People who like small desk robots want one they can carry. They clip it to a bag, talk to it, stroke it, and show it to friends. This is a keychain AI companion robot: a rechargeable talking charm with a head, a round screen for a face, a body and two short arms. It answers taps, strokes, shaking and speech with expression and sound.

It hangs from a bag all day, turns freely as it swings, and gets grabbed and tugged by children. The owner must be able to take it off its lanyard without tools. Keys, books and the bag's lining press on it, and that must not switch it on. Dust must stay off the screen. It need not survive water. A repairer should be able to reach the screen and the cell.

The maker moulds and assembles small consumer electronics. Its presses take moulds with one side action at most, and leads are plugged in by hand.

| Need | Target or limit |
|---|---|
| Volume | 100,000 a year |
| Size without hanger and lanyard | at most 75 wide, 65 deep, 95 mm high |
| Mass with lanyard | at most 85 g |
| Visible face | round, at least 28 mm across |
| Running time | 2.5 h at an average of 0.59 W |
| Charging | USB-C, 5 V, at most 0.6 A; full in 75 min |
| Cable plugs to accept | overmould up to 12.35 × 6.5 mm |
| Pull by a hand | 70 N, any direction, on hanger, arms or body |
| Factory cost | at most 14 US dollars |

**Design reasoning**

**What the brief turns into**

- Energy: 0.59 W × 2.5 h = 1.48 Wh, which is 400 mAh at 3.7 V.
- A side pull on the hanger: its eye must stand clear of the head, about 15 mm out along the stem. 70 N × 15 mm = 1.05 N m at the skin.
- A pull at the bottom of the body bends the neck, 39 mm higher: 70 × 39 = 2.7 N m.
- A pull at an arm's tip, 34 mm from the middle, twists the neck by 2.4 N m.

**Choices that shape the robot**

| Question | Chosen | Loses, and why |
|---|---|---|
| How it gestures | Pictures and sound | Four micro servos: about 16 g where some 10 g is spare, and a large bite out of 14 dollars |
| Where the cell sits | In the head | In the body: a lead through the neck, and a body that must open |
| Where USB-C sits | Small second board facing the back | On the main board: the cell would lie between the socket and the back |
| Hanger | Steel eye in a zinc post | Moulded ABS stem of 4.7 mm: 1,050 / 10.2 mm³ = 103 MPa, far over ABS's 40 or so |
| Body joint | Solvent bond | Screws: more labour, with nothing inside to service |

With no motor there is no torque budget. The moving parts are all passive: swivel, ring, gate and button.

**Fitting a face, a cell and a plug into 57 mm**

All shells part in one plane across the head and body. From the front come the window, 0.5 mm tape, a foam dust ring, a 1.28 inch round display, its carrier and the main board. Behind the board are a foam pad, the 6 mm cell, its tray, the port board and the speaker.

The display is 35.6 mm across and only foam bears on its front. The tape's 31.4 mm opening sets the visible face. The pouch cell has 1 mm free of hard edges in front, because it swells.

The plug relief is 12.8 × 7 mm, which clears the largest overmould by about 0.2 mm a side.

The microphone listens through a port inside one ear's open mouth, at right angles to the speaker. The antenna lies behind the other ear. The touch electrode is under the crown.

**A hanger that takes a sideways tug**

A post held only by the skin, about 2.5 mm thick along the slanted stem, would put some 420 N on the edges of its hole (1,050 N mm over 2.5 mm). So the post goes in from inside and carries a yoke, screwed to two bosses about 10 mm below the hole. The yoke then takes about 70 × 15 / 10 = 105 N and the skin about 175 N. At the skin the post is 5.4 mm across with a 3.2 mm bore: 1,050 / 13.5 mm³ = 78 MPa, which die-cast zinc, yielding at some 200 MPa, carries.

The eyelet's 3 mm shank turns in the bore and is held by an E-clip. The post's hole is slanted and cannot draw with the shell. The rear shell's one side action is already spent on the microphone port, so this hole is drilled in a jig.

A bought spring-gate ring links eye and cord. Its gate swings 70° inward, and the ring's nose stops it outward, so a pull from inside cannot open it.

**Neck and shoulders**

The neck is a hollow spigot of 12 × 11 mm with 2 mm walls. Bending gives 2,700 / 200 mm³ = 14 MPa. Twist gives 2,400 / (2 × 90 × 2) = 7 MPa. It is nearly square, so it cannot turn even if the bond fails. It is bonded to the body and to the rear head shell only, so the face still comes off.

Each arm ends in a T-key of 5.4 × 12 mm, caught in the body's seam. 70 N at the arm's tip, 13.7 mm out from the body's side, gives 960 / 58 mm³ = 17 MPa. At the arm's lower end, 16 mm from the key's axis, the same pull twists the key: 1,120 / 87 mm³ = 13 MPa in shear. ABS bears both, provided the two halves of the key are bonded.

**A button that a book should not switch on**

The cap sits in a dish of 7 mm radius, its top level with the highest part of the skin. The head curves away below it, so a small flat object can still push it in by about 0.4 mm. The switch bottoms at 0.5 mm: 0.3 mm of idle travel and 0.2 mm of its own. A fingertip follows the cap into the dish and reaches that. The finger also rests on the dish, so the switch is a light 1.6 N type. A prop on the cell tray backs the board behind it.

A key's end enters the dish as a finger does and uses up all 0.5 mm, so the button alone must not switch the robot on. This rests on firmware that isn't in the model yet: a press only wakes the controller, with screen and speaker still off. It reads the crown's touch electrode against a level stored at the factory, because the finger may be there already. If it finds none, it lets the power latch go until the next press. The electrode ends 19 mm forward of the cap's top and 22 mm above it: √(19² + 22²) = 29 mm away, with the bulge of the head between, so one straight key cannot press on both.

**Materials and processes at 100,000 a year**

| Pieces | Material | Process | What it asks of the shape |
|---|---|---|---|
| Shells, arms, ears, crown, trim, collar, carrier, tray, cap, spigot | ABS | Injection moulding | Draft, even walls, one slide at most |
| Face window | PC | Injection moulding, polished | Gate at the rim's side |
| Eyelet | Stainless steel 420 | Metal injection moulding | Parting in the eye's plane |
| Eyelet post | Zinc | Die casting, drilled | Yoke flat in the die |
| Binding | TPU | Moulded over the cord | One sliding jaw |
| Microphone boot | Silicone | Pressed | Open end at the parting |
| Two boards | FR4 | Etched and placed | Main board four layers, port board two |
| Electrode | Copper | Stamped | Flat |
| Tape, dust ring, gasket, pad, mesh | Foam, fabric | Die-cut | Flat |

ABS suits both colour and cost: it moulds quickly and bonds with solvent, so the trim needs no screws. Display, cell, radio module, speaker, microphone, connectors, ring, cord and ten 1.7 mm screws are bought.

**Leads, assembly and service**

Nothing crosses the neck and no lead goes to the front shell. The five wired leads have their sockets on the main board's rear face, opening toward its edges. With the carrier seated on the rear shell, that face stands 7 mm proud of the seam, so these leads are plugged in from the open side, the cell's last. The display's flex and the antenna's plug go on earlier, while the screen unit is still loose.

1. Bond arms, spigot and body shells, then the collar.
2. Build the screen, carrier and main board as one unit.
3. Fit the outer trim, hanger, speaker, port board, tray and cell to the rear head shell.
4. Bond on the body, seat the screen, plug in the leads.
5. Close the face with four 16 mm screws from behind. They also clamp the carrier.
6. Hook on ring and lanyard.

For repair, the same four screws open the head.

**Check against the brief**

| Target | Verdict |
|---|---|
| Volume | Met: moulds, dies or cutting tools for all pieces but the boards, one slide at most in any mould |
| Size | Met: about 68 × 57 × 84 mm, within 75 × 65 × 95 |
| Mass | Met: 70 g, plus about 5 g of ring, cord and binding, is 75 of 85 g |
| Face | Met: 31.4 mm, over the 28 asked |
| Running time | Not shown: 1.48 Wh / 0.59 W = 2.5 h leaves nothing for capacity tolerance or cut-off, and an aged cell falls short; a larger cell is needed |
| Charging | To be tested: at about 0.56 A, 400 mAh takes at least 43 min, then the current tapers |
| Plug | Not shown: about 0.2 mm a side at nominal sizes, but play at the port board's screws can take up 0.15 of it. The rest hardly covers moulding and soldering, so the board needs locating pins or the relief more room |
| 70 N pull | To be tested; post, neck tube and arm keys pass by hand calculation; the neck's 2 mm flanges must still be worked out, and the eye's wire, the yoke's screws, the 1.5 mm arm walls round the keys and the bonds need pulling |
| Off the lanyard without tools | Met: the gate opens with a finger |
| Not switched on in a bag | To be tested: a small flat object can use up about 0.4 of the button's 0.5 mm travel, and a key's end all of it, but with the firmware above, switching on also takes a finger on the crown, 29 mm away. This costs the owner a second gesture. A bunch of keys can reach both, and must be tested against both |
| Dust | To be tested; a foam ring seals the display |
| Turns freely | To be tested: the shank has 0.2 mm of play in its bore, less any paint |
| Screen and cell within reach | Met for reach: four screws open the head. To come out, both must be freed from their glue; the cell hides its tray's screws, so it needs a pull-release adhesive |
| Cost | Not costed; no motors, ABS and bonded joints serve it, but a priced parts list must be set against the 14 dollars before release |
| Answers taps, strokes, shaking and speech | Not shown: electrode, microphone and speaker are drawn, but the motion sensor, codec and amplifier must still be placed on the main board, and the firmware written |

Trade-offs I accept:

- The fast charge needs a cell rated for it, so a 2 C type is specified.
- In use on the cable the skin may warm by about 10 K, an estimate to be tested.
- Plastic is thicker where the bosses meet the skin, so the first shots must be checked for sink.
- The bonded body cannot be opened.

design.py (build123d, millimetres) builds the pieces and their assembly, and ends with product, the parts list, where each made piece names the folder of its shop programs. Its other words: bodies: what moves as one, the first standing still; joins: how the copies of a body hold; joints: a tree, each at 0 in the pose drawn; after: joints that move first; holds_by: the pair that keeps a setting, or hand, or load; stops: copies that meet at the end of a range; followers: pushed along until they touch; cables: drawn only; order: each copy with the way it comes from, and how far; show: about six seconds of the product at work; stands: false if it is held, hung or bolted down; slack: loose by nature, but captive; yearly: how many are made in a year; spec: the ratings, loads, sizes and flows of such a product; turn: leaves its place by turning; aside: pushed off its place meanwhile. Part 1 of 2:

FILE: design.py
"""Keychain AI companion robot: a talking charm with a round screen, hung by a swivel eye, a gated ring and a cord."""

import functools
import math

from build123d import *


# ---------------------------------------------------------------- moulding and fastening
WALL = 2.0
RIB = 1.1
SKIN_DRAFT, CORE_DRAFT = 2, 0.6  # degrees
PLAY, BOND = 0.1, 0.05  # between moulded pieces; a bond line
LIP_H, RIM_T, LIP_T = 1.1, 0.95, 0.92  # the front shells' lips reach inside the rear shells' rims
SCREW_D, SCREW_HEAD_D, PILOT_D, CLEAR_D, BOSS_D, TIP_ROOM = 1.7, 3.2, 1.35, 2, 3.8, 1
PIN_D, PIN_H = 1.6, 2.5  # locating pins
PIN_BOSS_D = {-1: 2.2, 1: 3.6}  # under a pin in the front half, round its hole in the rear half

# ---------------------------------------------------------------- head (from its centre; the seam is y = 0)
HEAD_Z = 59
HEAD_HALF, HEAD_UP, HEAD_DOWN, HEAD_FULL = 24.4, 24, 20.5, (2.5, 2.8)
# Each half of the head: its depth; how full it is at the side, top and chin; how full its last section is, above and below.
FACE = (-26.5, 3.4, 2.8, 3.3, (2.1, 2.5))
BACK = (29.5, 2.0, 2.4, 2.0, (2.3, 2.3))
WINDOW_HALF, WINDOW_UP, WINDOW_DOWN, WINDOW_FULL = 19, 18.2, 16.2, (2.27, 2.5)
WINDOW_Y, WINDOW_WALL, WINDOW_RIM, TAPE_T, TAPE_OPENING = -19.6, 1.6, 1.4, 0.5, 31.4
EAR_X, EAR_Z, EAR_HALF, EAR_UP, EAR_DEPTH, EAR_WALL, EAR_FULL = 22, -1.8, 6.5, 8.9, 13, 1.3, 2.3
EAR_TABS = ((6, 21.8), (-9.4, 20.7))  # height of each tab, and where its toe lies behind the front shell
TAB_W, TOE = 1.2, 1.2
CROWN_HALF, CROWN_Y, CROWN_LONG, CROWN_TOP, CROWN_R, CROWN_TILT, CROWN_EDGE = 11.3, 4.5, 7.5, 25.1, 36, 6, 0.3
STAKE_X, STAKE_Y, STAKE_D, STAKE_HEAD_D, STAKE_Z = 8, 3.2, 1.8, 3.2, 20.1
TRIM_T = 1
TRIM_EDGE = ((33, 17), (18, 16.1), (12.5, 14.1), (9.2, 8.5), (11.8, 4), (18, 2.3), (33, 1.6))  # y, z
TRIM_PEGS, TRIM_PEG_D, TRIM_PEG_Y = ((10.6, 5.8), (-10.6, 5.8)), 1.2, 23.2
GRILLE_D, GRILLE_PITCH, GRILLE_COUNT = 1.1, 2.3, (5, 3)
HEAD_SCREWS = [(side * x, z) for x, z in ((17.5, 11), (15.8, -11.8)) for side in (1, -1)]
LUG_T, WELL_D, WELL_FLOOR, HEAD_SCREW_L = 1.2, 3.6, 1.2, 16
FRONT_BOSS_D, FRONT_WEB, FRONT_COUNTERBORE, FRONT_CORED = 3.9, 0.9, 8, 17  # the front shell's bosses are hollow down to the wall

# ---------------------------------------------------------------- inside the head, front to back
SCREEN_Z, SCREEN_Y, SCREEN_OPENING, SEAT_Y = 1, -16.8, 31.8, -17.5
DISPLAY_D, DISPLAY_T, DISPLAY_ACTIVE, DISPLAY_TAB, DISPLAY_TAB_W, DISPLAY_TAB_T = 35.6, 1.6, 32.4, 20.3, 11, 0.8  # 1.28 inch round TFT
DISPLAY_TAB_ROOM = 0.5  # in front of the tab and at its ends, so that only the foam bears on the glass
FOAM_T = 1  # dust ring and speaker gasket
CARRIER_Y, CARRIER_T, LEG_W = SCREEN_Y + DISPLAY_T + PLAY, 1.2, 4
CLAW_ANGLES, CLAW_W, CLAW_H = (46, 134, -23.5, -156.5), 3, 1  # the carrier's claws round the display
BOARD_Y, BOARD_T, BOARD_HOLE, BOARD_SCREW_L = -8, 1, 2, 6
BOARD_EDGE = ((9, -16.5), (10.8, -15), (10.8, -12.3), (14, -8.4), (20.4, -8.4), (20.4, 5.9), (15.2, 5.9), (12.5, 10.7), (12.5, 15), (9.5, 17.5))
BOARD_CORNER, BOARD_FLEX_EDGE = 0.8, -17.6  # the flex passes round this side
BOARD_SCREWS, BOARD_PINS = ((8.6, 13.2), (-7.5, -13.5)), ((-8.6, 13.2), (7.5, -13.5))  # in the board's plane
MODULE_AT, MODULE_W, MODULE_L, MODULE_T, MODULE_BASE, COAX_AT = (0, -0.7), 18, 19.2, 3.2, 0.8, (6, 7.1)  # ESP32-S3-WROOM-1U
# The sockets lie on the board and open toward its edges: ways, x and y of the closed end, turn
SOCKETS = {"port": (4, 11.5, -4.6, 90), "speaker": (2, 11.5, 2.5, 90), "cell": (3, -3.5, 10.9, 180), "microphone": (2, -11.5, -5.6, -90), "touch": (2, 3, 10.9, 180)}
SOCKET_D, SOCKET_H, PLUG_D, PLUG_H, PLUG_GRIP, MATED_H = 2.9, 4.25, 1.9, 5, 0.03, 6.3  # JST SH, 1.0 pitch
FLEX_AT, FLEX_W, FLEX_D, FLEX_H = (-15.3, 1.6), 8, 3.8, 1  # Hirose FH34SRJ for a 12-way flex, 0.5 pitch
TAIL_W, TAIL_L, TAIL_T, TAIL_IN = 6.5, 3.5, 0.3, 2.2  # the flex's stiffened end, and how far it goes in
CELL_W, CELL_L, CELL_T, CELL_Y, CELL_Z = 25, 30, 6, 1.6, 2  # 602528 pouch with its protection board
CELL_FRONT_ROOM, CELL_SIDE_ROOM = 1, 0.4  # kept free of hard edges, for the pouch to swell
TRAY_T, TRAY_WALL_H, TRAY_SIDES, TRAY_ENDS, TRAY_POST_D, TRAY_PROP_D = 1.2, 4, (-8, 13), 17, 5.5, 2.4
PAD_W, PAD_T, PAD_Z, PAD_CORNER = 12, 6, -1.5, 1.5
PORT_Y, PORT_Z, PORT_SCREWS, PORT_WIRES, WIRE_PITCH = 14, -9.5, ((8.6, 1), (-8.6, 1)), (6.6, 6.3), 1.27
PORT_EDGE, INNER_SCREW_L = ((6.5, -3.9), (11.2, 0), (11.2, 7), (8.5, 9.8)), 8
USB_W, USB_T, USB_H, USB_MOUTH, USB_OPENING, USB_RELIEF = 8.94, 3.16, 7.5, (8.34, 2.56), (9.2, 3.5), (12.8, 7, 0.8)  # USB Type-C, overmould 12.35 x 6.5
BUTTON_Z, BUTTON_D, BUTTON_FLANGE_D, BUTTON_Y, BUTTON_TOP = -2.3, 3.6, 5.2, 20.5, 29.3
DISH_Y, DISH_R = 28.5, 7
BUTTON_GAP, SWITCH_TRAVEL = 0.3, 0.2  # the gap takes the tolerances of cap, bosses and switch
SWITCH_W, SWITCH_L, SWITCH_H, PLUNGER_D, PLUNGER_TOP = 4.2, 3.2, 1.8, 2, 2.5
SPEAKER_W, SPEAKER_L, SPEAKER_T, SPEAKER_CORNER = 15, 11, 3, 1
SPEAKER_Z, SPEAKER_SEAT, SPEAKER_LEDGE, MESH_T = 7.2, 20.2, 1.6, 0.2
MIC_Y, MIC_Z, MIC_D, MIC_T, MIC_PORT_D, MIC_PAD_X = 4.4, -3.1, 4, 1.5, 2, 21.3
BOOT_D, BOOT_L, BOOT_BORE, BOOT_SQUEEZE, BOOT_GRIP = 6, 3, 2.6, 0.5, 0.2  # squeezed endwise against the port
TOUCH_W, TOUCH_L, TOUCH_T, TOUCH_CORNER, TOUCH_HOLE, TOUCH_HOLE_D = 10.5, 8, 0.2, 1.5, (0, 2.2), 1
TOUCH_Y, TOUCH_Z, TOUCH_TILT = 6, 20.7, 6
ANTENNA_Y, ANTENNA_L, ANTENNA_H, ANTENNA_T = 8, 10, 14, 0.2

# ---------------------------------------------------------------- swivel (along its stem, from the head's skin)
STEM_AT, STEM_BACK, STEM_LEFT = (-0.7, 17, 20.2), 30, 38
POST_FOOT, POST_WAIST, POST_TOP, POST_FOOT_D, POST_D = -7.3, 2.5, 9.1, 5.4, 4.7
SHANK_D, STEM_BORE = 3, 3.2
# The post's yoke, across the head: it is screwed down 10 under the hole in the skin, so that a side pull has two bearings
YOKE_X, YOKE_Z, YOKE_Y, YOKE_T, YOKE_W, YOKE_DRAFT = 9.6, 9.9, 15.3, 2.7, 4.4, 1.5
YOKE_WEB = ((-9.6, 12), (1, 12), (1, 13.6), (2.9, 15.7), (0.5, 17.6), (-3, 17))
COLLAR_GAP, CLIP_GAP = 0.1, 0.2  # end play
ECLIP_GROOVE, ECLIP_D, ECLIP_T, GROOVE_W = 2.3, 6, 0.6, 0.7  # DIN 6799
EYE_Z, EYE_R, EYE_WIRE = 15, 4.85, 1.95

# ---------------------------------------------------------------- ring and lanyard (from the ring's centre)
RING_AT, RING_YAW, RING_ROLL, RING_TILT = (-17.9, 24.5, 89.3), -12, -4, 148
RING_R, RING_WIRE = 7.45, 2.25
GATE_PIN_AT, GATE_POINTS, GATE_OPENS, GATE_SEAM = 5, 140, 70, 0.05  # degrees: round the ring to the pin, from the pin to the tip, and the swing
GATE_HEEL, GATE_REACH, LAP_R = 5.7, 9.7, 7.8  # from the pin: where the ring's nose begins to lap the gate, and the gate's tip; the lap's radius
THUMB_FROM, THUMB_TO, THUMB_IN, THUMB_UP, THUMB_D = 52, 72, 0.8, 0.9, 1.8
CORD_D = 3.5
CORD_PATH = ((-19.2, 1.2, -16.5), (-20.2, 0, -22.8), (-21.5, 0, -28.5), (-23.2, 0, -35), (-25.1, 0, -42), (-26.2, 0, -48.5), (-25.5, 0, -54), (-23.1, 0, -57.7), (-19.5, 0, -58.8),
             (-15.8, 0, -57.2), (-14.1, 0, -53), (-13.9, 0, -48), (-14.5, 0, -42), (-15.4, 0, -35), (-16.2, 0, -28.5), (-16.4, 0, -22.8), (-16.1, -1.1, -17.5), (-15.7, -2, -12.8),
             (-13.2, -2.6, -9.2), (-8.6, -2.6, -7.2), (-4.8, -1.8, -4.5), (-3.3, 0, -1.1), (-4.5, 2.5, 1.3), (-7.6, 3.7, 1.5), (-10.9, 3, -1.1), (-13.4, 1.8, -4.7), (-15.2, 1.7, -9), (-16.3, 1.8, -12))
BINDING_AT, BINDING_LEAN = (-18.3, 0, -22.4), 11.5
TURNS = ((0, 4.35, 0, -22), (1.8, 4.35, 8, -20), (3.6, 4.45, 13, -9), (5.6, 4.6, 17, -15), (7.7, 4.75, 19, -3), (9.9, 4.85, 19, -9), (12.2, 4.9, 19, 6))  # each groove: height, radius, tilt, slant
TURN_BULGE = 0.35
BINDING_NECK = ((15.2, 5, 10, 3), (18.4, 4.2, 3, 0), (21, 2.6, 0, 0))
BINDING_MOUTH = ((-14, -0.5, -6.2), (0.6, -0.62, 0.5))  # the slanted top: a point and the way it faces
CUFF_AT, CUFF_R, CUFF_DEPTH = (0.4, 0.1), 7, 1.3  # the hollow in that top is shallow, so that the mould draws from it

# ---------------------------------------------------------------- body, neck and arms (from the body's lowest point)
BODY_R, BODY_Z, BODY_UP, BODY_FULL = 20.6, 20.5, 20, (2.45, 2.2)
ROOF_Z, ROOF_SLOPE, CEILING_Z = 37.3, 4, 35.3  # under the collar
BODY_PINS, BODY_HOLE_DEPTH = ((11.5, 11), (-11.5, 11)), 10.5
COLLAR_TOP, COLLAR_PROUD, COLLAR_SUNK = 38.35, 0.3, 0.8
TONGUE_HALF, TONGUE_TIP, TONGUE_TAPER, TONGUE_ROOT, TONGUE_FLARE = 5.25, 22.3, 7.5, 35, 1.4
NECK_W, NECK_L, NECK_CORNER, NECK_FLANGE_D, NECK_FLANGE_T = 12, 11, 1, 16, 2
NECK_FLANGE_FRONT = 6.7  # the end flanges have a flat in front, to clear the main board
NECK_SEATS = (34.5, 37.4, 38.9, 41.7)  # flat seats for the flanges: under and on the body's roof, under and on the chin
ARM = ((14, 28), (13.2, 34.6), (18.2, 36.9), (25.6, 34.4), (31, 28.8), (33.8, 20), (31.8, 13.6), (26, 11.3), (20.3, 13.8), (16.5, 20.5))  # round its seam, before the body's side is cut from it
ARM_APEX, ARM_DEPTH, ARM_WALL, ARM_GAP, ARM_EDGE = (25, 23.5), 7, 1.5, 0.2, 1.3
ARM_PINS, ARM_HOLE_DEPTH = ((25.5, 27.3), (27, 18.5)), 4.4
SHOULDER_AT, SHOULDER_RISE = (20.15, 0, 26.5), 12
KEY_W, KEY_H, KEY_L, KEY_HEAD_W, KEY_HEAD_T = 5.4, 12, 3.8, 8, 1.6  # each arm's T-key, caught in the body's seam

# ---------------------------------------------------------------- frames
HEAD = Pos(0, 0, HEAD_Z)
STEM = Pos(STEM_AT) * Rot(-STEM_BACK, 0, 0) * Rot(0, -STEM_LEFT, 0)
LANYARD = Pos(RING_AT) * Rot(0, 0, RING_YAW)
RING = LANYARD * Rot(0, RING_ROLL, 0) * Rot(RING_TILT, 0, 0)
SHOULDER = Pos(SHOULDER_AT) * Rot(0, -SHOULDER_RISE, 0)
TOUCH = Pos(0, TOUCH_Y, TOUCH_Z) * Rot(-TOUCH_TILT, 0, 0)
SIDES = (Rot(0, 0, 0), Rot(0, 0, 180))


def rearward(y, z=0, x=0):
    """A frame in the head whose z points to the back and whose y points up."""
    return Location(Plane((x, y, z), x_dir=(-1, 0, 0), z_dir=(0, 1, 0)))


BOARD, PORT = rearward(BOARD_Y, SCREEN_Z), rearward(PORT_Y, PORT_Z)
PORT_BOSSES = [(-x, PORT_Z + y) for x, y in PORT_SCREWS]
YOKE_SCREWS = [(YOKE_X, YOKE_Z), (-YOKE_X, YOKE_Z)]
TRAY_Y = CELL_Y + CELL_T + PLAY
USB_MOUTH_Y = PORT_Y + BOARD_T + USB_H
SPEAKER_FRONT = SPEAKER_SEAT - MESH_T - 0.7 * FOAM_T
BOOT_BACK = MIC_PAD_X - BOOT_L + BOOT_SQUEEZE


# ================================================================ shapes that several pieces share
def tan(degrees):
    return math.tan(math.radians(degrees))


def across(y):
    """The sketch plane at y, seen from the front."""
    return Plane.XZ.offset(-y)


def oval(half, up, down, full, at=(0, 0), count=32):
    """Points round a full ellipse, from its lowest. full: 2 is an ellipse, 3 nearly a rounded square; above and below."""
    points = []
    for k in range(count):
        x, z = math.sin(2 * math.pi * k / count), -math.cos(2 * math.pi * k / count)
        reach = (abs(x) ** full[z < 0] + abs(z) ** full[z < 0]) ** (-1 / full[z < 0])
        points.append((at[0] + half * reach * x, at[1] + (up if z > 0 else down) * reach * z))
    return points


def section(points, y):
    """The smooth face through those points, across Y at y."""
    return Face(Wire([Edge.make_spline([(x, y, z) for x, z in points], periodic=True, parameters=list(range(len(points) + 1)))]))


def prism(points, y0, y1):
    return Solid.extrude(section(points, y0), (0, y1 - y0, 0))


def stations(full):
    """Even steps along a dome of that fullness, as parts of its depth."""
    angles = [math.radians(a) for a in range(0, 85, 7)]
    return [math.sin(a) * (math.sin(a) ** full + math.cos(a) ** full) ** (-1 / full) for a in angles]


def dome(points, apex, depth, full=2.0):
    """A loft that closes the outline at y = 0 over its apex."""
    rows = [(depth * t, (1 - t**full) ** (1 / full) * (1 - t * tan(SKIN_DRAFT))) for t in stations(full)]
    return Solid.make_loft([section([(apex[0] + (x - apex[0]) * s, apex[1] + (z - apex[1]) * s) for x, z in points], y).outer_wire() for y, s in rows])


def pin(x, z, d, y0, y1, draft=CORE_DRAFT):
    """A round boss or core along Y: d across at y0, and wider toward y1."""
    plane, long = Plane((x, y0, z), z_dir=(0, y1 - y0, 0)), abs(y1 - y0)
    return Solid.make_cone(d / 2, d / 2 + long * tan(draft), long, plane) if draft else Solid.make_cylinder(d / 2, long, plane)


def pilot(x, z, floor, mouth):
    """The cored hole of a tapping screw, PILOT_D across at half its depth."""
    return pin(x, z, PILOT_D - abs(mouth - floor) * tan(CORE_DRAFT), floor, mouth)


def bar(x, z, w, h, y0, y1, r=0, turn=0, draft=CORE_DRAFT):
    """A rib, pad or pocket along Y: w by h at y0, and larger toward y1."""
    ends = []
    for y, grow in ((y0, 0), (y1, abs(y1 - y0) * tan(draft))):
        face = Face.make_rect(w + 2 * grow, h + 2 * grow)
        face = face.fillet_2d(r + grow, face.vertices()) if r else face
        ends.append((across(y) * Pos(x, z) * Rot(0, 0, turn) * face).outer_wire())
    return Solid.make_loft(ends, ruled=True)


def block(x0, x1, y0, y1, z0, z1):
    return Solid.make_box(abs(x1 - x0), abs(y1 - y0), abs(z1 - z0), Plane((min(x0, x1), min(y0, y1), min(z0, z1))))


def tie(x, z, w, y0, y1):
    """The web, w thick, that ties a screw boss of the head to the wall."""
    turn, reach = math.atan2(z, x), 6
    return bar(x + reach / 2 * math.cos(turn), z + reach / 2 * math.sin(turn), reach, w, y0, y1, 0, math.degrees(turn))


def head_outline(inset):
    return oval(HEAD_HALF - inset, HEAD_UP - inset, HEAD_DOWN - inset, HEAD_FULL)


@functools.cache
def head(half, inset=0):
    """The FACE or BACK half of the head, inset under its skin."""
    depth, side, top, chin, last = half
    depth -= inset if depth > 0 else -inset
    wires = []
    for t in stations(side):
        lean = inset + abs(depth) * t * tan(SKIN_DRAFT)
        sizes = [(r - lean) * (1 - t**n) ** (1 / n) for r, n in ((HEAD_HALF, side), (HEAD_UP, top), (HEAD_DOWN, chin))]
        wires.append(section(oval(*sizes, [a + (b - a) * t * t for a, b in zip(HEAD_FULL, last)]), depth * t).outer_wire())
    return Solid.make_loft(wires)


def window_outline(inset):
    return oval(WINDOW_HALF - inset, WINDOW_UP - inset, WINDOW_DOWN - inset, WINDOW_FULL)


def lip(outline):
    return prism(outline(RIM_T + PLAY), 0, LIP_H) - prism(outline(RIM_T + PLAY + LIP_T), -1, 2 * LIP_H)


def rebate(outline):
    return prism(outline(RIM_T), -1, LIP_H + 2 * PLAY)


def neck_prism(grow, z0, z1):
    """Nearly square, so that the neck can't turn; its sides have draft from the seam."""
    w, long = NECK_W / 2 + grow, NECK_L / 2 + grow
    end = w - long * tan(CORE_DRAFT)
    with BuildPart() as neck:
        with BuildSketch(Plane.XY.offset(z0)) as outline:
            Polygon((w, 0), (end, long), (-end, long), (-w, 0), (-end, -long), (end, -long), align=None)
            fillet([v for v in outline.vertices() if abs(v.Y) > 1], max(NECK_CORNER + grow, 0.5))
        extrude(amount=z1 - z0)
    return neck.part


def neck_pad(y):
    return bar(0, NECK_SEATS[3] - HEAD_Z - 3, NECK_FLANGE_D + 1, 6, 0, y)


def chin_flat(y):
    return bar(0, NECK_SEATS[2] - HEAD_Z - 1, 2 * NECK_FLANGE_D, 2, 0, y)


def head_neck_hole():
    return neck_prism(BOND, -HEAD_DOWN - 2, NECK_SEATS[3] - HEAD_Z + 0.5)


def ear_notches():
    return [block(side * (toe - TOE), side * (HEAD_HALF + 1), 0, TAB_W + PLAY, z - TAB_W / 2 - PLAY, z + TAB_W / 2 + PLAY) for z, toe in EAR_TABS for side in (1, -1)]


# ================================================================ head
def window_pocket():
    return prism(window_outline(-PLAY), FACE[0] - 2, WINDOW_Y + TAPE_T)


def make_front_head_shell():
    with BuildPart() as room:
        add(head(FACE, WALL))
        split(bisect_by=across(SEAT_Y), keep=Keep.BOTTOM)
        add([pin(x, z, FRONT_BOSS_D, 0, SEAT_Y - 1) + tie(x, z, FRONT_WEB, 0, SEAT_Y - 1) for x, z in HEAD_SCREWS], mode=Mode.SUBTRACT)
        add(neck_pad(SEAT_Y), mode=Mode.SUBTRACT)
        add(pin(0, SCREEN_Z, DISPLAY_D + 3 * PLAY, SEAT_Y, BOARD_Y))  # seat of the display
        add(bar(DISPLAY_TAB - 3, SCREEN_Z, 6.6, DISPLAY_TAB_W + 2 * DISPLAY_TAB_ROOM, SCREEN_Y + DISPLAY_T - DISPLAY_TAB_T - DISPLAY_TAB_ROOM, -3, 0.5))  # room for its tab and flex
    with BuildPart() as shell:
        add(head(FACE))
        add(room.part, mode=Mode.SUBTRACT)
        add(window_pocket(), mode=Mode.SUBTRACT)
        with BuildSketch(across(SEAT_Y)):
            with Locations((0, SCREEN_Z)):
                Circle(SCREEN_OPENING / 2)
        extrude(amount=SEAT_Y - WINDOW_Y, mode=Mode.SUBTRACT)
        add(lip(head_outline))
        add([head_neck_hole(), chin_flat(FACE[0]), *ear_notches()], mode=Mode.SUBTRACT)
        add([pin(x, z, CLEAR_D - PLAY, -FRONT_COUNTERBORE, 0) for x, z in HEAD_SCREWS], mode=Mode.SUBTRACT)
        add([pilot(x, z, -FRONT_CORED, -FRONT_COUNTERBORE) for x, z in HEAD_SCREWS], mode=Mode.SUBTRACT)
    return shell.part


def screw_wells():
    return [pin(x, z, WELL_D, LUG_T + WELL_FLOOR, BACK[0]) for x, z in HEAD_SCREWS]


def speaker_window():
    """Through the speaker's ledge, and wider behind it, so that the frame stays thin."""
    steps = ((2 * SPEAKER_LEDGE, SPEAKER_SEAT), (SPEAKER_LEDGE, SPEAKER_SEAT + RIB))
    return Solid.fuse(*[bar(0, SPEAKER_Z, SPEAKER_W - less, SPEAKER_L - less, y, BACK[0] + 1, 1) for less, y in steps])


def peg_holes():
    return [pin(x, z, TRIM_PEG_D + 2 * PLAY, TRIM_PEG_Y - 1.5, BACK[0]) for x, z in TRIM_PEGS]


def plug_relief():
    return bar(0, PORT_Z, *USB_RELIEF[:2], USB_MOUTH_Y, BACK[0] + 1, USB_RELIEF[2])


def finger_dish():
    return Solid.make_sphere(DISH_R, Plane((0, DISH_Y + DISH_R, BUTTON_Z), z_dir=(0, 1, 0)))


def button_bore():
    return pin(0, BUTTON_Z, BUTTON_D + 2 * PLAY, BACK[0] + 0.5, BUTTON_Y - 0.5)


def stake_slots():
    """Open to the seam, and wider toward it by the draft of the core's blade."""
    r = STAKE_D / 2 + PLAY
    return [Solid.make_cylinder(r, 7, Plane((x, STAKE_Y, STAKE_Z - 1))) + bar(x, STAKE_Z + 2.5, 2 * r, 7, STAKE_Y, 0, draft=3) for x in (STAKE_X, -STAKE_X)]


def stem_hole():
    return STEM * Solid.make_cylinder(POST_FOOT_D / 2 + BOND, POST_TOP - POST_FOOT, Plane((0, 0, POST_FOOT)))


def mic_port():
    reach = HEAD_HALF + 1 - MIC_PAD_X
    return Solid.make_cone(MIC_PORT_D / 2, MIC_PORT_D / 2 + reach * tan(CORE_DRAFT), reach, Plane((MIC_PAD_X, MIC_Y, MIC_Z), z_dir=(1, 0, 0)))


def stem_ways():
    """Along the stem; and square to it, toward the back."""
    along = Plane(STEM).z_dir
    return along, (Vector(0, 1, 0) - along * along.Y).normalized()


def mic_cradle():
    inner, top, back = BOOT_D - BOOT_GRIP, LIP_H + 3 * PLAY, BACK[0] - 8
    wide = HEAD_HALF - BOOT_BACK + RIB
    with BuildPart() as cradle:
        add(bar(BOOT_BACK - RIB + wide / 2, MIC_Z, wide, inner + 2 * RIB, top, back))
        add(bar((BOOT_BACK + MIC_PAD_X) / 2, MIC_Z, MIC_PAD_X - BOOT_BACK, inner, MIC_Y + inner / 2, 0), mode=Mode.SUBTRACT)
        add([bar((BOOT_BACK + MIC_PAD_X) / 2, MIC_Z + side * (inner + RIB) / 4, MIC_PAD_X - BOOT_BACK - 0.4, (inner - RIB) / 2 - 0.4, back, MIC_Y) for side in (1, -1)], mode=Mode.SUBTRACT)
        add(bar(BOOT_BACK - RIB / 2, MIC_Z, 2 * RIB, 2.4, MIC_Y + 1.2, 0), mode=Mode.SUBTRACT)  # way for the leads
    return cradle.part


def lug_cups():
    """On each screw boss, the seat of the carrier's lug and half a rim round it, which holds the carrier while the head is open."""
    cups = []
    for x, z, angle in carrier_lugs():
        seat = pin(x, z + SCREEN_Z, WELL_D + 2 * RIB - PLAY, PLAY, LUG_T + WELL_FLOOR / 2)
        lug = pin(x, z + SCREEN_Z, BOSS_D + PLAY, LUG_T, 0, 2) + Pos(0, 0, SCREEN_Z) * spoke(angle, 0, math.hypot(x, z) - 1, 2 * WELL_D, LUG_T, 0)
        cups.append(seat - lug)
    return cups


def make_rear_head_shell(drilled=True):
    with BuildPart() as room:
        add(head(BACK, WALL))
        add([pin(x, z, WELL_D + 2 * RIB, LUG_T, BACK[0]) + tie(x, z, WELL_D, LUG_T, BACK[0]) for x, z in HEAD_SCREWS], mode=Mode.SUBTRACT)
        add([neck_pad(PORT_Y), mic_cradle()], mode=Mode.SUBTRACT)
        add(TOUCH * bar(0, 2, TOUCH_W + 0.6, 4, LIP_H + 0.4 - TOUCH_Y, TOUCH_Y + 2), mode=Mode.SUBTRACT)  # pad for the electrode
        add(bar(0, SPEAKER_Z, SPEAKER_W + 2 * (RIB + PLAY), SPEAKER_L + 2 * (RIB + PLAY), SPEAKER_SEAT - 3, BACK[0], 2), mode=Mode.SUBTRACT)
        add(bar(0, PORT_Z, USB_RELIEF[0] + 2 * RIB, USB_RELIEF[1] + 2 * RIB, USB_MOUTH_Y - RIB, BACK[0], USB_RELIEF[2] + RIB), mode=Mode.SUBTRACT)
        add(pin(0, BUTTON_Z, BUTTON_D + 2.6, BUTTON_Y, BACK[0]), mode=Mode.SUBTRACT)
        add([pin(x, z, BOSS_D, PORT_Y + BOARD_T, BACK[0]) for x, z in PORT_BOSSES], mode=Mode.SUBTRACT)
        add([pin(x, z, BOSS_D, YOKE_Y, BACK[0]) for x, z in YOKE_SCREWS], mode=Mode.SUBTRACT)
    with BuildPart() as shell:
        add(head(BACK))
        add(room.part, mode=Mode.SUBTRACT)
        add(rebate(head_outline), mode=Mode.SUBTRACT)
        add(lug_cups())
        add([head_neck_hole(), chin_flat(BACK[0]), *ear_notches(), *stake_slots()], mode=Mode.SUBTRACT)
        add(bar(0, SPEAKER_Z, SPEAKER_W + 2 * PLAY, SPEAKER_L + 2 * PLAY, SPEAKER_SEAT, SPEAKER_SEAT - 3.5, 1), mode=Mode.SUBTRACT)
        add([*screw_wells(), *peg_holes(), speaker_window(), plug_relief(), button_bore(), mic_port()], mode=Mode.SUBTRACT)
        add(finger_dish(), mode=Mode.SUBTRACT)
        if drilled:
            add(stem_hole(), mode=Mode.SUBTRACT)
        with BuildSketch(across(USB_MOUTH_Y)):
            with Locations((0, PORT_Z)):
                SlotOverall(*USB_OPENING)
        extrude(amount=RIB + 1, mode=Mode.SUBTRACT)
        with BuildSketch(across(LUG_T)):
            with Locations(*HEAD_SCREWS):
                Circle(CLEAR_D / 2)
        extrude(amount=-WELL_FLOOR, mode=Mode.SUBTRACT)
        for y, places, grip in ((PORT_Y + BOARD_T, PORT_BOSSES, BOARD_T + WELL_FLOOR), (YOKE_Y, YOKE_SCREWS, YOKE_T)):
            add([pilot(x, z, y - grip + INNER_SCREW_L + TIP_ROOM, y) for x, z in places], mode=Mode.SUBTRACT)
    return shell.part


def make_face_window():
    with BuildPart() as hollow:
        add(head(FACE, WINDOW_WALL))
        add(prism(window_outline(WINDOW_RIM), FACE[0], WINDOW_Y + 1), mode=Mode.INTERSECT)
    with BuildPart() as window:
        add(head(FACE))
        add(prism(window_outline(0), FACE[0] - 1, WINDOW_Y), mode=Mode.INTERSECT)
        add(hollow.part, mode=Mode.SUBTRACT)
    return window.part


def ear_dome(inset=0):
    return dome(oval(EAR_HALF - inset, EAR_UP - inset, EAR_UP - inset, (EAR_FULL, EAR_FULL), (EAR_X, EAR_Z)), (EAR_X, EAR_Z), EAR_DEPTH - inset, 2.5)


def ear_tabs():
    """Each passes through a notch of the rear shell and hooks behind the front shell."""
    tabs = []
    for z, toe in EAR_TABS:
        low, high = z - TAB_W / 2, z + TAB_W / 2
        tabs.append(block(toe - TOE, toe + WALL + 0.7, 0, TAB_W, low, high) + block(toe - TOE, toe, -TOE, 0, low, high))
    return tabs


@functools.cache
def make_left_ear():
    with BuildPart() as ear:
        add(ear_dome())
        add(ear_dome(EAR_WALL), mode=Mode.SUBTRACT)
        add(head(BACK, -BOND), mode=Mode.SUBTRACT)
        add(ear_tabs())
    return ear.part


def make_right_ear():
    with BuildPart() as ear:
        add(make_left_ear())
        mirror(about=Plane.YZ, mode=Mode.REPLACE)
    return ear.part


def crown_ball(inset=0):
    return Pos(0, CROWN_Y, CROWN_TOP) * Rot(-CROWN_TILT, 0, 0) * Pos(0, 0, -CROWN_R) * Rot(0, 90, 0) * Solid.make_sphere(CROWN_R - inset)


def crown_cap():
    with BuildPart() as cap:
        with BuildSketch(Plane.XY.offset(CROWN_TOP - 5)):
            with Locations((0, CROWN_Y)):
                Ellipse(CROWN_HALF, CROWN_LONG)
        extrude(amount=6)
        add(crown_ball(), mode=Mode.INTERSECT)
        fillet(cap.faces().filter_by(GeomType.SPHERE).edges(), CROWN_EDGE)
    return cap.part


def scalp():
    """What the crown lies on; the front shell slides in under its overhang."""
    return [head(BACK, -BOND), prism(head_outline(-PLAY), -CROWN_LONG, 0)]


def make_crown(staked=True):
    with BuildPart() as crown:
        add(crown_cap())
        add(scalp(), mode=Mode.SUBTRACT)
        with BuildSketch(Plane.XY.offset(HEAD_UP)):  # pegs
            with Locations((STAKE_X, STAKE_Y), (-STAKE_X, STAKE_Y)):
                Circle(STAKE_D / 2)
        extrude(amount=STAKE_Z - HEAD_UP - (0 if staked else STAKE_D))
        if staked:
            add([Solid.make_cylinder(STAKE_HEAD_D / 2, 3, Plane((x, STAKE_Y, STAKE_Z))) & head(BACK, WALL) for x in (STAKE_X, -STAKE_X)])
    return crown.part


def trim_zone():
    with BuildPart() as zone:
        with BuildSketch(Plane.YZ):
            with BuildLine():
                upper, lower = Line(*TRIM_EDGE[:2]), Line(*TRIM_EDGE[-2:])
                Spline(*TRIM_EDGE[1:-1], tangents=[upper % 1, lower % 0])
                Line(TRIM_EDGE[-1], TRIM_EDGE[0])
            make_face()
        extrude(amount=2 * HEAD_HALF, both=True)
    return zone.part


def trim_pegs():
    return [pin(x, z, TRIM_PEG_D, TRIM_PEG_Y, BACK[0]) & head(BACK, -TRIM_T / 2) for x, z in TRIM_PEGS]


def trim_holes():
    """The speaker's grille, and a way for the driver to each of the two upper screws."""
    with BuildPart() as holes:
        with BuildSketch(across(BACK[0] + 2)):
            with Locations((0, SPEAKER_Z)):
                with GridLocations(GRILLE_PITCH, GRILLE_PITCH, *GRILLE_COUNT):
                    Circle(GRILLE_D / 2)
        extrude(amount=8)
        add([pin(x, z, WELL_D + 3 * PLAY, TRIM_EDGE[3][0], BACK[0]) for x, z in HEAD_SCREWS[:2]])
    return holes.part


def make_rear_trim():
    with BuildPart() as trim:
        add(head(BACK, -TRIM_T - BOND))
        add(trim_zone(), mode=Mode.INTERSECT)
        add(head(BACK, -BOND), mode=Mode.SUBTRACT)
        add(trim_pegs())
        add(trim_holes(), mode=Mode.SUBTRACT)
    return trim.part


# ================================================================ inside the head
def board_posts(places):
    return [(p.X, p.Z - SCREEN_Z) for p in ((BOARD * Pos(x, y)).position for x, y in places)]


def carrier_lugs():
    """Place and angle of each lug, about the display's centre."""
    return [(x, z - SCREEN_Z, math.degrees(math.atan2(z - SCREEN_Z, x))) for x, z in HEAD_SCREWS]


def carrier_drum(inset=0):
    return pin(0, 0, DISPLAY_D - 2 * inset, CARRIER_Y, LUG_T)


def spoke(angle, r0, r1, w, y0, y1, draft=CORE_DRAFT):
    mid = Vector((r0 + r1) / 2, 0).rotate(Axis.Z, angle)
    return bar(mid.X, mid.Y, r1 - r0, w, y0, y1, 0, angle, draft)


def make_carrier():
    floor, r = CARRIER_Y + CARRIER_T, DISPLAY_D / 2
    with BuildPart() as carrier:
        add(carrier_drum())
        add(pin(0, 0, DISPLAY_D - 2 * RIB - 0.5, floor, LUG_T, 2 * CORE_DRAFT), mode=Mode.SUBTRACT)
        legs = [spoke(angle, r - 3, r + 1, LEG_W, LUG_T, CARRIER_Y) for _, _, angle in carrier_lugs()]
        add(block(-r - 1, r + 1, CARRIER_Y, floor, -r - 1, r + 1).fuse(*legs), mode=Mode.INTERSECT)
        with BuildSketch(across(LUG_T)):  # lugs, clamped between the shells' bosses
            for x, z, angle in carrier_lugs():
                with Locations(Pos(x, z) * Rot(0, 0, angle)):
                    Circle(BOSS_D / 2)
                    Rectangle(math.hypot(x, z) - r + 0.3, BOSS_D, align=(Align.MAX, Align.CENTER))
                    Circle(CLEAR_D / 2, mode=Mode.SUBTRACT)
        extrude(amount=LUG_T)
        add(bar(0, CELL_Z - SCREEN_Z, CELL_W + 2 * CELL_SIDE_ROOM, CELL_L + 2 * CELL_SIDE_ROOM, CELL_Y - CELL_FRONT_ROOM, CELL_Y), mode=Mode.SUBTRACT)  # the lower legs' corners clear the cell
        add([spoke(a, r - 1, r + RIB, CLAW_W, CARRIER_Y - CLAW_H, floor, 0) - pin(0, 0, DISPLAY_D + 3 * PLAY, CARRIER_Y, SEAT_Y, 0) for a in CLAW_ANGLES])
        add([pin(x, z, BOSS_D, BOARD_Y, floor) for x, z in board_posts(BOARD_SCREWS)])
        add([pin(x, z, 2.8, BOARD_Y, floor) + pin(x, z, BOARD_HOLE - 0.3, BOARD_Y + 1.5, BOARD_Y, 3) for x, z in board_posts(BOARD_PINS)])
        with BuildSketch(across(BOARD_Y)):
            with Locations(*board_posts(BOARD_SCREWS)):
                Circle(PILOT_D / 2)
        extrude(amount=BOARD_SCREW_L - BOARD_T + TIP_ROOM, mode=Mode.SUBTRACT)
    return carrier.part


def tray_wells():
    return [pin(x, z, WELL_D - PLAY, PORT_Y - WELL_FLOOR, TRAY_Y - 1) for x, z in PORT_BOSSES]


def make_cell_tray():
    """A flat bed and four walls for the pouch. Two posts are screwed down with the port board; two stand on the yoke, round the heads of its screws."""
    back, top = TRAY_Y + TRAY_T, TRAY_Y - TRAY_WALL_H
    wide, long = CELL_W + 4 * PLAY, CELL_L + 4 * PLAY
    with BuildPart() as tray:
        add(bar(0, sum(TRAY_SIDES) / 2, wide + 2 * TRAY_T, TRAY_SIDES[1] - TRAY_SIDES[0], top, back, 0.5))
        add(bar(0, CELL_Z, TRAY_ENDS, long + 2 * TRAY_T, top, back, 0.5))
        add(bar(0, CELL_Z, wide, long, TRAY_Y, top - 1, draft=3), mode=Mode.SUBTRACT)  # the draft leads the cell in
        with BuildSketch(across(back)):
            with Locations((0, CELL_Z)):
                RectangleRounded(CELL_W, CELL_L, 1)
        extrude(amount=TRAY_T)
        add([pin(x, z, TRAY_POST_D, PORT_Y, back) for x, z in PORT_BOSSES])
        add([pin(x, z, TRAY_POST_D, YOKE_Y - YOKE_T, back) - pin(x, z, SCREW_HEAD_D + 2 * PLAY, back, YOKE_Y) for x, z in YOKE_SCREWS])
        add(pin(0, BUTTON_Z, TRAY_PROP_D, PORT_Y - BOND, back))  # backs the port board behind the switch
        add(tray_wells(), mode=Mode.SUBTRACT)
        with BuildSketch(across(PORT_Y)):
            with Locations(*PORT_BOSSES):
                Circle(CLEAR_D / 2)
        extrude(amount=WELL_FLOOR, mode=Mode.SUBTRACT)
    return tray.part


def bare_board(half_edge, holes, left=-math.inf):
    with BuildPart() as board:
        with BuildSketch() as outline:
            Polygon(*half_edge, *[(max(-x, left), y) for x, y in reversed(half_edge)], align=None)
            fillet(outline.vertices(), BOARD_CORNER)
            with Locations(*holes):
                Circle(BOARD_HOLE / 2, mode=Mode.SUBTRACT)
        extrude(amount=BOARD_T)
    return board.part


def make_main_board():
    return bare_board(BOARD_EDGE, BOARD_SCREWS + BOARD_PINS, BOARD_FLEX_EDGE)


def make_port_board():
    return bare_board(PORT_EDGE, PORT_SCREWS)


def make_window_tape():
    with BuildPart() as tape:
        with BuildSketch():
            add(Plane.XZ.to_local_coords(section(window_outline(0), 0)))
            with Locations((0, SCREEN_Z)):
                Circle(TAPE_OPENING / 2, mode=Mode.SUBTRACT)
        extrude(amount=TAPE_T, dir=(0, 0, 1))
    return tape.part


def make_dust_ring():
    with BuildPart() as ring:
        with BuildSketch():
            Circle(DISPLAY_D / 2)
            Circle(DISPLAY_ACTIVE / 2, mode=Mode.SUBTRACT)
        extrude(amount=FOAM_T)
    return ring.part


def make_cell_pad():
    with BuildPart() as pad:
        with BuildSketch():
            RectangleRounded(PAD_W, PAD_W, PAD_CORNER)
        extrude(amount=PAD_T)
    return pad.part


def make_speaker_gasket():
    with BuildPart() as gasket:
        with BuildSketch():
            RectangleRounded(SPEAKER_W, SPEAKER_L, SPEAKER_CORNER)
            RectangleRounded(SPEAKER_W - 2 * SPEAKER_LEDGE, SPEAKER_L - 2 * SPEAKER_LEDGE, SPEAKER_CORNER, mode=Mode.SUBTRACT)
        extrude(amount=FOAM_T)
    return gasket.part


def make_speaker_mesh():
    with BuildPart() as mesh:
        with BuildSketch():
            RectangleRounded(SPEAKER_W, SPEAKER_L, SPEAKER_CORNER)
        extrude(amount=MESH_T)
    return mesh.part


def make_touch_electrode():
    with BuildPart() as electrode:
        with BuildSketch():
            RectangleRounded(TOUCH_W, TOUCH_L, TOUCH_CORNER)
            with Locations(TOUCH_HOLE):
                Circle(TOUCH_HOLE_D / 2, mode=Mode.SUBTRACT)  # for the lead's solder
        extrude(amount=TOUCH_T)
    return electrode.part


def make_microphone_boot():
    with BuildPart() as boot:
        Cylinder(BOOT_D / 2, BOOT_L, align=(Align.CENTER, Align.CENTER, Align.MIN))
        fillet(boot.edges().filter_by(GeomType.CIRCLE).sort_by(Axis.Z)[-1], 0.5)
        Cylinder((MIC_D - BOOT_GRIP) / 2, MIC_T + BOOT_SQUEEZE, align=(Align.CENTER, Align.CENTER, Align.MIN), mode=Mode.SUBTRACT)
        Hole(BOOT_BORE / 2)
    return boot.part


def make_button_cap():
    """From the flange's face, outward along z."""
    long, stem = BUTTON_TOP - BUTTON_Y, BUTTON_Y - PORT_Y - BOARD_T - PLUNGER_TOP - BUTTON_GAP
    with BuildPart() as cap:
        with BuildSketch():
            Circle(BUTTON_D / 2 + 0.05)
        extrude(amount=long, taper=CORE_DRAFT)
        fillet(cap.edges().sort_by(Axis.Z)[-1], 0.6)
        with BuildSketch():
            Circle(BUTTON_FLANGE_D / 2)
        extrude(amount=-1)
        with BuildSketch():
            Circle(PLUNGER_D / 2 + 0.2)
        extrude(amount=-stem, taper=2)
    return cap.part


# ================================================================ swivel
def yoke_outline():
    with BuildSketch() as outline:
        with Locations((0, YOKE_Z)):
            SlotCenterToCenter(2 * YOKE_X, YOKE_W)
        Polygon(*YOKE_WEB, align=None)
    return outline.face()


def make_eyelet_post(drilled=True):
    """It goes in from inside the head. The skin bears on its round foot, and two screws hold its yoke."""
    foot, top = POST_FOOT_D / 2, POST_D / 2
    with BuildPart() as post:
        with BuildSketch(Plane(STEM * Rot(90, 0, 0))):
            Polygon((0, POST_FOOT), (foot, POST_FOOT), (foot, POST_WAIST), (top, POST_TOP - 0.2), (top - 0.2, POST_TOP), (0, POST_TOP), align=None)
        revolve(axis=Axis(STEM))
        extrude(across(YOKE_Y) * yoke_outline(), YOKE_T, taper=YOKE_DRAFT)
        add([pin(x, z, CLEAR_D - PLAY, YOKE_Y, YOKE_Y - YOKE_T, 2 * YOKE_DRAFT) for x, z in YOKE_SCREWS], mode=Mode.SUBTRACT)
        if drilled:
            with BuildSketch(Plane(STEM).offset(POST_FOOT)):
                Circle(STEM_BORE / 2)
            extrude(amount=POST_TOP - POST_FOOT, mode=Mode.SUBTRACT)
    return post.part


def make_eyelet():
    groove, end, r = POST_FOOT - CLIP_GAP + GROOVE_W - ECLIP_T, POST_FOOT - ECLIP_T - 1.7, SHANK_D / 2
    with BuildPart() as eyelet:
        with BuildSketch(Plane.XZ):
            shank = [(0, end), (r - 0.3, end), (r, end + 0.3), (r, groove - GROOVE_W), (ECLIP_GROOVE / 2, groove - GROOVE_W), (ECLIP_GROOVE / 2, groove), (r, groove)]
            collar = [(r, POST_TOP + COLLAR_GAP), (POST_D / 2 - 0.2, POST_TOP + COLLAR_GAP), (POST_D / 2, POST_TOP + 0.3), (POST_D / 2, POST_TOP + 0.9), (0.7, EYE_Z - EYE_R + 0.7), (0, EYE_Z - EYE_R + 0.7)]
            Polygon(*shank, *collar, align=None)
        revolve(axis=Axis.Z)
        with Locations((0, 0, EYE_Z)):
            Torus(EYE_R, EYE_WIRE / 2, rotation=(90, 0, 0))
    return eyelet.part


# ================================================================ body, neck and arms
def body_outline(inset):
    return oval(BODY_R - inset, BODY_UP - inset, BODY_Z - inset, BODY_FULL, (0, BODY_Z))


def body_profile(inset):
    points = [(x, 0, z) for x, z in body_outline(inset)[:17]]
    return Face(Wire([Edge.make_spline(points, tangents=[(1, 0, 0), (-1, 0, 0)]), Edge.make_line(points[-1], points[0])]))


@functools.cache
def ball(inset=0, way=0):
    """The body, inset under its skin: whole, or its front (-1) or rear (1) half."""
    return Solid.revolve(body_profile(inset), 180 if way else 360, Axis((0, 0, 0), (0, 0, way or 1)))


def above(z, slope):
    """All over a roof whose ridge lies along the seam."""
    reach = 2 * BODY_R
    with BuildPart() as sky:
        with BuildSketch(Plane.YZ):
            Polygon((-reach, z - reach * tan(slope)), (0, z), (reach, z - reach * tan(slope)), (reach, z + reach), (-reach, z + reach), align=None)
        extrude(amount=reach, both=True)
    return sky.part


def tongue(grow):
    half, flare = TONGUE_HALF + grow, TONGUE_FLARE - grow
    with BuildPart() as zone:
        with BuildSketch(across(-BODY_R / 2)):
            with BuildLine():
                EllipticalCenterArc((0, TONGUE_TIP + TONGUE_TAPER), half, TONGUE_TAPER + grow, start_angle=270, arc_size=90)
                Line((half, TONGUE_TIP + TONGUE_TAPER), (half, TONGUE_ROOT))
                RadiusArc((half, TONGUE_ROOT), (half + flare, TONGUE_ROOT + flare), flare)
                Polyline((half + flare, TONGUE_ROOT + flare), (half + flare, COLLAR_TOP + 1), (0, COLLAR_TOP + 1))
                mirror(about=Plane.YZ)
            make_face()
        extrude(amount=2 * BODY_R)
    return zone.part


def key_notches():
    w, h = KEY_W / 2 + BOND, KEY_H / 2 + BOND
    return [side * SHOULDER * block(-KEY_L - 0.5, 2, -w, w, -h, h) for side in SIDES]


def body_neck_hole():
    return neck_prism(BOND, NECK_SEATS[0] - 1, COLLAR_TOP + 2)


def over_roof():
    """All over the body's sloping roof and the flat seat on it."""
    seat = Solid.make_cylinder(NECK_FLANGE_D / 2, 2, Plane((0, 0, ROOF_Z - 1))) - above(NECK_SEATS[1], CORE_DRAFT)
    return above(ROOF_Z, ROOF_SLOPE) - seat


def body_shell(way):
    with BuildPart() as room:
        add(ball(WALL, way))
        add(above(CEILING_Z, CORE_DRAFT), mode=Mode.SUBTRACT)
        add(bar(0, NECK_SEATS[0] + 1, NECK_FLANGE_D + 1, 2, 0, way * BODY_R), mode=Mode.SUBTRACT)
        add([pin(x, z, PIN_BOSS_D[way], 0, way * BODY_R) for x, z in BODY_PINS], mode=Mode.SUBTRACT)
        add([side * SHOULDER * bar(1.5 * PLAY - KEY_L + 1.5, 0, 3, KEY_H + 2, 0, flip * way * 10) for side, flip in zip(SIDES, (1, -1))], mode=Mode.SUBTRACT)
    with BuildPart() as shell:
        add(ball(0, way))
        add(over_roof(), mode=Mode.SUBTRACT)
        add(room.part, mode=Mode.SUBTRACT)
    return shell.part


def make_front_body_shell():
    with BuildPart() as shell:
        add(body_shell(-1))
        add(tongue(PLAY) - ball(COLLAR_SUNK), mode=Mode.SUBTRACT)
        add(lip(body_outline) - above(CEILING_Z, 0.1))
        add([pin(x, z, PIN_D - PLAY, PIN_H, 0, 1) for x, z in BODY_PINS])
        add([body_neck_hole(), *key_notches()], mode=Mode.SUBTRACT)
    return shell.part


def make_rear_body_shell():
    with BuildPart() as shell:
        add(body_shell(1))
        add(rebate(body_outline) - above(CEILING_Z + PLAY, 0.1), mode=Mode.SUBTRACT)
        add([pin(x, z, PIN_D, BODY_HOLE_DEPTH, 0) for x, z in BODY_PINS], mode=Mode.SUBTRACT)
        add([body_neck_hole(), *key_notches()], mode=Mode.SUBTRACT)
    return shell.part


def collar_zone():
    with BuildPart() as zone:
        add(tongue(0))
        add(ball(COLLAR_SUNK - BOND), mode=Mode.SUBTRACT)
        add(above(ROOF_Z + BOND, ROOF_SLOPE))
        with Locations((0, 0, ROOF_Z)):
            Cylinder(NECK_FLANGE_D / 2 + 0.2, 6, mode=Mode.SUBTRACT)  # passes over the neck's flanges
    return zone.part


def collar_skin():
    return ball(-COLLAR_PROUD).rotate(Axis.Z, 90) & block(-30, 30, -30, 30, BODY_Z, COLLAR_TOP)


def make_collar():
    with BuildPart() as collar:
        add(collar_skin())
        add(collar_zone(), mode=Mode.INTERSECT)
    return collar.part


NECK_FOOT, NECK_TOP = NECK_SEATS[0] - BOND - NECK_FLANGE_T, NECK_SEATS[3] + BOND + NECK_FLANGE_T


def neck_bore():
    with BuildPart() as bore:
        with BuildSketch(Plane.XY.offset(NECK_TOP)):
            RectangleRounded(NECK_W - 2 * WALL, NECK_L - 2 * WALL, NECK_CORNER)
        extrude(amount=NECK_FOOT - NECK_TOP, taper=CORE_DRAFT)
    return bore.part


def neck_flange(low, high):
    """Round, and thinner by its draft away from the seam."""
    r = NECK_FLANGE_D / 2
    with BuildPart() as flange:
        with BuildSketch(Plane.YZ):
            lean = r * tan(CORE_DRAFT)
            Polygon((0, low), (r, low + lean), (r, high - lean), (0, high), (-r, high - lean), (-r, low + lean), align=None)
        extrude(amount=r, both=True)
        Cylinder(r, 2 * high, mode=Mode.INTERSECT)
    return flange.part


def make_neck_spigot():
    with BuildPart() as neck:
        add(neck_prism(0, NECK_FOOT + 1, NECK_TOP - 1))
        add([neck_flange(NECK_FOOT, NECK_FOOT + NECK_FLANGE_T), neck_flange(NECK_TOP - NECK_FLANGE_T, NECK_TOP)])
        split(bisect_by=across(-NECK_FLANGE_FRONT), keep=Keep.BOTTOM)
        add(neck_flange(NECK_SEATS[1] + BOND, NECK_SEATS[2] - BOND))  # sets the gap under the chin
        add(neck_bore(), mode=Mode.SUBTRACT)
    return neck.part


def arm_outline(inset):
    edge = section(ARM, 0).edge()
    points = [edge.position_at(k / 24) + edge.tangent_at(k / 24).rotate(Axis.Y, 90) * inset for k in range(24)]
    return [(p.X, p.Z) for p in points]

def flank(gap, way):
    """The side of the body, drawn out along Y with draft, against which the arm lies."""
    step = Vector(tan(SKIN_DRAFT), way, tan(SKIN_DRAFT) / 2)
    return Solid.extrude(section(body_outline(-gap), 0).moved(Location(-step)), step * (ARM_DEPTH + 3))


def arm_half(way):
    with BuildPart() as room:
        add(dome(arm_outline(ARM_WALL), ARM_APEX, way * (ARM_DEPTH - ARM_WALL)))
        add(flank(ARM_GAP + ARM_WALL, way), mode=Mode.SUBTRACT)
        add([pin(x, z, PIN_BOSS_D[way], 0, way * ARM_DEPTH) for x, z in ARM_PINS], mode=Mode.SUBTRACT)
    with BuildPart() as arm:
        add(dome(arm_outline(0), ARM_APEX, way * ARM_DEPTH))
        add(flank(ARM_GAP, way), mode=Mode.SUBTRACT)
        fillet(arm.faces().filter_by(GeomType.EXTRUSION).edges().filter_by(lambda e: abs(e.center().Y) > 1), ARM_EDGE)
        add(room.part, mode=Mode.SUBTRACT)
        add(SHOULDER * block(-KEY_L - 0.5, 0.6, 0, way * KEY_W / 2, -KEY_H / 2, KEY_H / 2))
        add(SHOULDER * bar(-KEY_L - KEY_HEAD_T / 2 - BOND, 0, KEY_HEAD_T, KEY_H - 2 * PLAY, way * KEY_HEAD_W / 2, 0))
    return arm.part


def make_arm_pin_half():
    with BuildPart() as arm:
        add(arm_half(-1))
        add([pin(x, z, PIN_D - PLAY, PIN_H, 0, 1) for x, z in ARM_PINS])
    return arm.part


def make_arm_socket_half():
    with BuildPart() as arm:
        add(arm_half(1))
        add([pin(x, z, PIN_D + PLAY, ARM_HOLE_DEPTH, 0) for x, z in ARM_PINS], mode=Mode.SUBTRACT)
    return arm.part


# ================================================================ lanyard
def cord_line():
    return Edge.make_spline([Vector(p) for p in CORD_PATH])


@functools.cache
def make_cord():
    path, side, rounds, count = cord_line(), Vector(0, 1, 0), [], 64
    for k in range(count + 1):
        heading = path % (k / count)
        side = (side - heading * side.dot(heading)).normalized()
        rounds.append(Wire.make_circle(CORD_D / 2, Plane(path @ (k / count), x_dir=side, z_dir=heading)))
    with BuildPart() as cord:
        add(Solid.make_loft(rounds))
    return cord.part


BINDING_AXIS = Pos(BINDING_AT) * Rot(0, BINDING_LEAN, 0)


@functools.cache
def binding_barrel():
    """Six bulging turns, each lofted from groove to groove, and a plain neck."""

    def hoop_at(z, r, tilt, slant):
        return BINDING_AXIS * Pos(0, 0, z) * Rot(tilt, slant, 0) * Wire.make_circle(r)

    lofts = []
    for low, high in zip(TURNS, TURNS[1:]):
        z, r, tilt, slant = [(a + b) / 2 for a, b in zip(low, high)]
        lofts.append(Solid.make_loft([hoop_at(*low), hoop_at(z, r + TURN_BULGE, tilt, slant), hoop_at(*high)]))
    with BuildPart() as barrel:
        add([*lofts, Solid.make_loft([hoop_at(*row) for row in (TURNS[-1], *BINDING_NECK)])])
    return barrel.part


def cuff_hollow():
    return Plane(BINDING_MOUTH[0], z_dir=BINDING_MOUTH[1]) * Pos(*CUFF_AT, CUFF_R - CUFF_DEPTH) * Rot(90, 0, 0) * Solid.make_sphere(CUFF_R)


def make_binding():
    with BuildPart() as binding:
        add(binding_barrel())
        split(bisect_by=Plane(BINDING_MOUTH[0], z_dir=BINDING_MOUTH[1]), keep=Keep.BOTTOM)
        add(cuff_hollow(), mode=Mode.SUBTRACT)
        add(make_cord(), mode=Mode.SUBTRACT)
    return binding.part


# ================================================================ bought parts
UP = (Align.CENTER, Align.CENTER, Align.MIN)
GATE_PIN = Vector(RING_R, 0).rotate(Axis.Z, GATE_PIN_AT)


def hoop(start, end, r=RING_R, wire=RING_WIRE):
    return Solid.revolve(Face(Wire.make_circle(wire / 2, across(0).shift_origin((r, 0, 0)))), end - start, Axis.Z).rotate(Axis.Z, start)


def gate_zone(gap):
    """The gate's share of the hoop. Its step and its tip are arcs about the pin, so it swings inward freely; its tongue lies under the ring's nose, which stops it outward."""
    with BuildPart() as zone:
        with BuildSketch():
            Circle(LAP_R + gap / 2)
            with Locations(GATE_PIN):
                Circle(GATE_REACH + gap, mode=Mode.INTERSECT)
                Circle(GATE_HEEL + gap)
        extrude(amount=RING_WIRE, both=True)
    return zone.part


def make_clip_ring():
    with BuildPart() as ring:
        add(hoop(GATE_PIN_AT + 20, 180) - gate_zone(GATE_SEAM))
        add(hoop(180, 360 + GATE_PIN_AT))
        with Locations(GATE_PIN):
            Sphere(RING_WIRE / 2 - 0.02)
            Cylinder(RING_WIRE / 2 + PLAY, 0.9, mode=Mode.SUBTRACT)  # fork
            Cylinder(0.35, 1)
    return ring.part


def thumb_ridge():
    r = RING_R - THUMB_IN
    ends = [Solid.make_sphere(THUMB_D / 2 + 0.01).moved(Location(Vector(r, 0).rotate(Axis.Z, a))) for a in (THUMB_FROM, THUMB_TO)]
    return Pos(0, 0, THUMB_UP) * hoop(THUMB_FROM, THUMB_TO, r, THUMB_D).fuse(*ends)


def make_clip_gate():
    with BuildPart() as gate:
        add(hoop(GATE_PIN_AT + 0.5, 135))
        add(thumb_ridge())
        add(gate_zone(0), mode=Mode.INTERSECT)
        with Locations(GATE_PIN):
            Sphere(RING_WIRE / 2 + PLAY, mode=Mode.SUBTRACT)
        with Locations(Pos(GATE_PIN) * Rot(0, 0, GATE_PIN_AT - GATE_OPENS)):
            Box(RING_WIRE, RING_WIRE, RING_WIRE + 1, align=(Align.MAX, Align.MAX, Align.CENTER), mode=Mode.SUBTRACT)  # room to swing
        with Locations(Pos(GATE_PIN) * Rot(0, 0, GATE_PIN_AT)):
            Cylinder(0.9, 0.8)  # eye
            Box(1, 1.6, 0.8, align=(Align.CENTER, Align.MIN, Align.CENTER))
            Cylinder(0.39, 1, mode=Mode.SUBTRACT)
    return gate.part


def make_screw(length):
    with BuildPart() as screw:
        with BuildSketch(Plane.XZ):
            Polygon((0, -length), (0.15, -length), (SCREW_D / 2, 1.36 - length), (SCREW_D / 2, 0), (SCREW_HEAD_D / 2, 0), (SCREW_HEAD_D / 2, 0.8), (1.1, 1.4), (0, 1.4), align=None)
        revolve(axis=Axis.Z)
        with BuildSketch(Plane.XY.offset(1.4)):
            Rectangle(1.7, 0.4)
            Rectangle(0.4, 1.7)
        extrude(amount=-0.7, mode=Mode.SUBTRACT)
    return screw.part


def make_e_clip():
    with BuildPart() as clip:
        with BuildSketch():
            Circle(ECLIP_D / 2)
            Circle(ECLIP_GROOVE / 2, mode=Mode.SUBTRACT)
            Polygon((0, -0.97), (0.8, -0.97), (3.2, -1.6), (3.2, 1.6), (0.8, 0.97), (0, 0.97), align=None, mode=Mode.SUBTRACT)
        extrude(amount=ECLIP_T)
    return clip.part


def make_display():
    with BuildPart() as display:
        Cylinder(DISPLAY_D / 2, DISPLAY_T, align=UP)
        with Locations((0, 0, DISPLAY_T)):
            Box(DISPLAY_TAB, DISPLAY_TAB_W, DISPLAY_TAB_T, align=(Align.MAX, Align.CENTER, Align.MAX))
    return display.part


def make_cell():
    with BuildPart() as cell:
        Box(CELL_W, CELL_L, CELL_T, align=UP)
        fillet(cell.edges(), 0.8)
    return cell.part


def make_speaker():
    with BuildPart() as speaker:
        with BuildSketch():
            RectangleRounded(SPEAKER_W, SPEAKER_L, SPEAKER_CORNER)
        extrude(amount=SPEAKER_T)
        with BuildSketch(Plane.XY.offset(SPEAKER_T)):
            RectangleRounded(SPEAKER_W - 2 * SPEAKER_LEDGE, SPEAKER_L - 2 * SPEAKER_LEDGE, 1.5)
        extrude(amount=-0.4, mode=Mode.SUBTRACT)
    return speaker.part
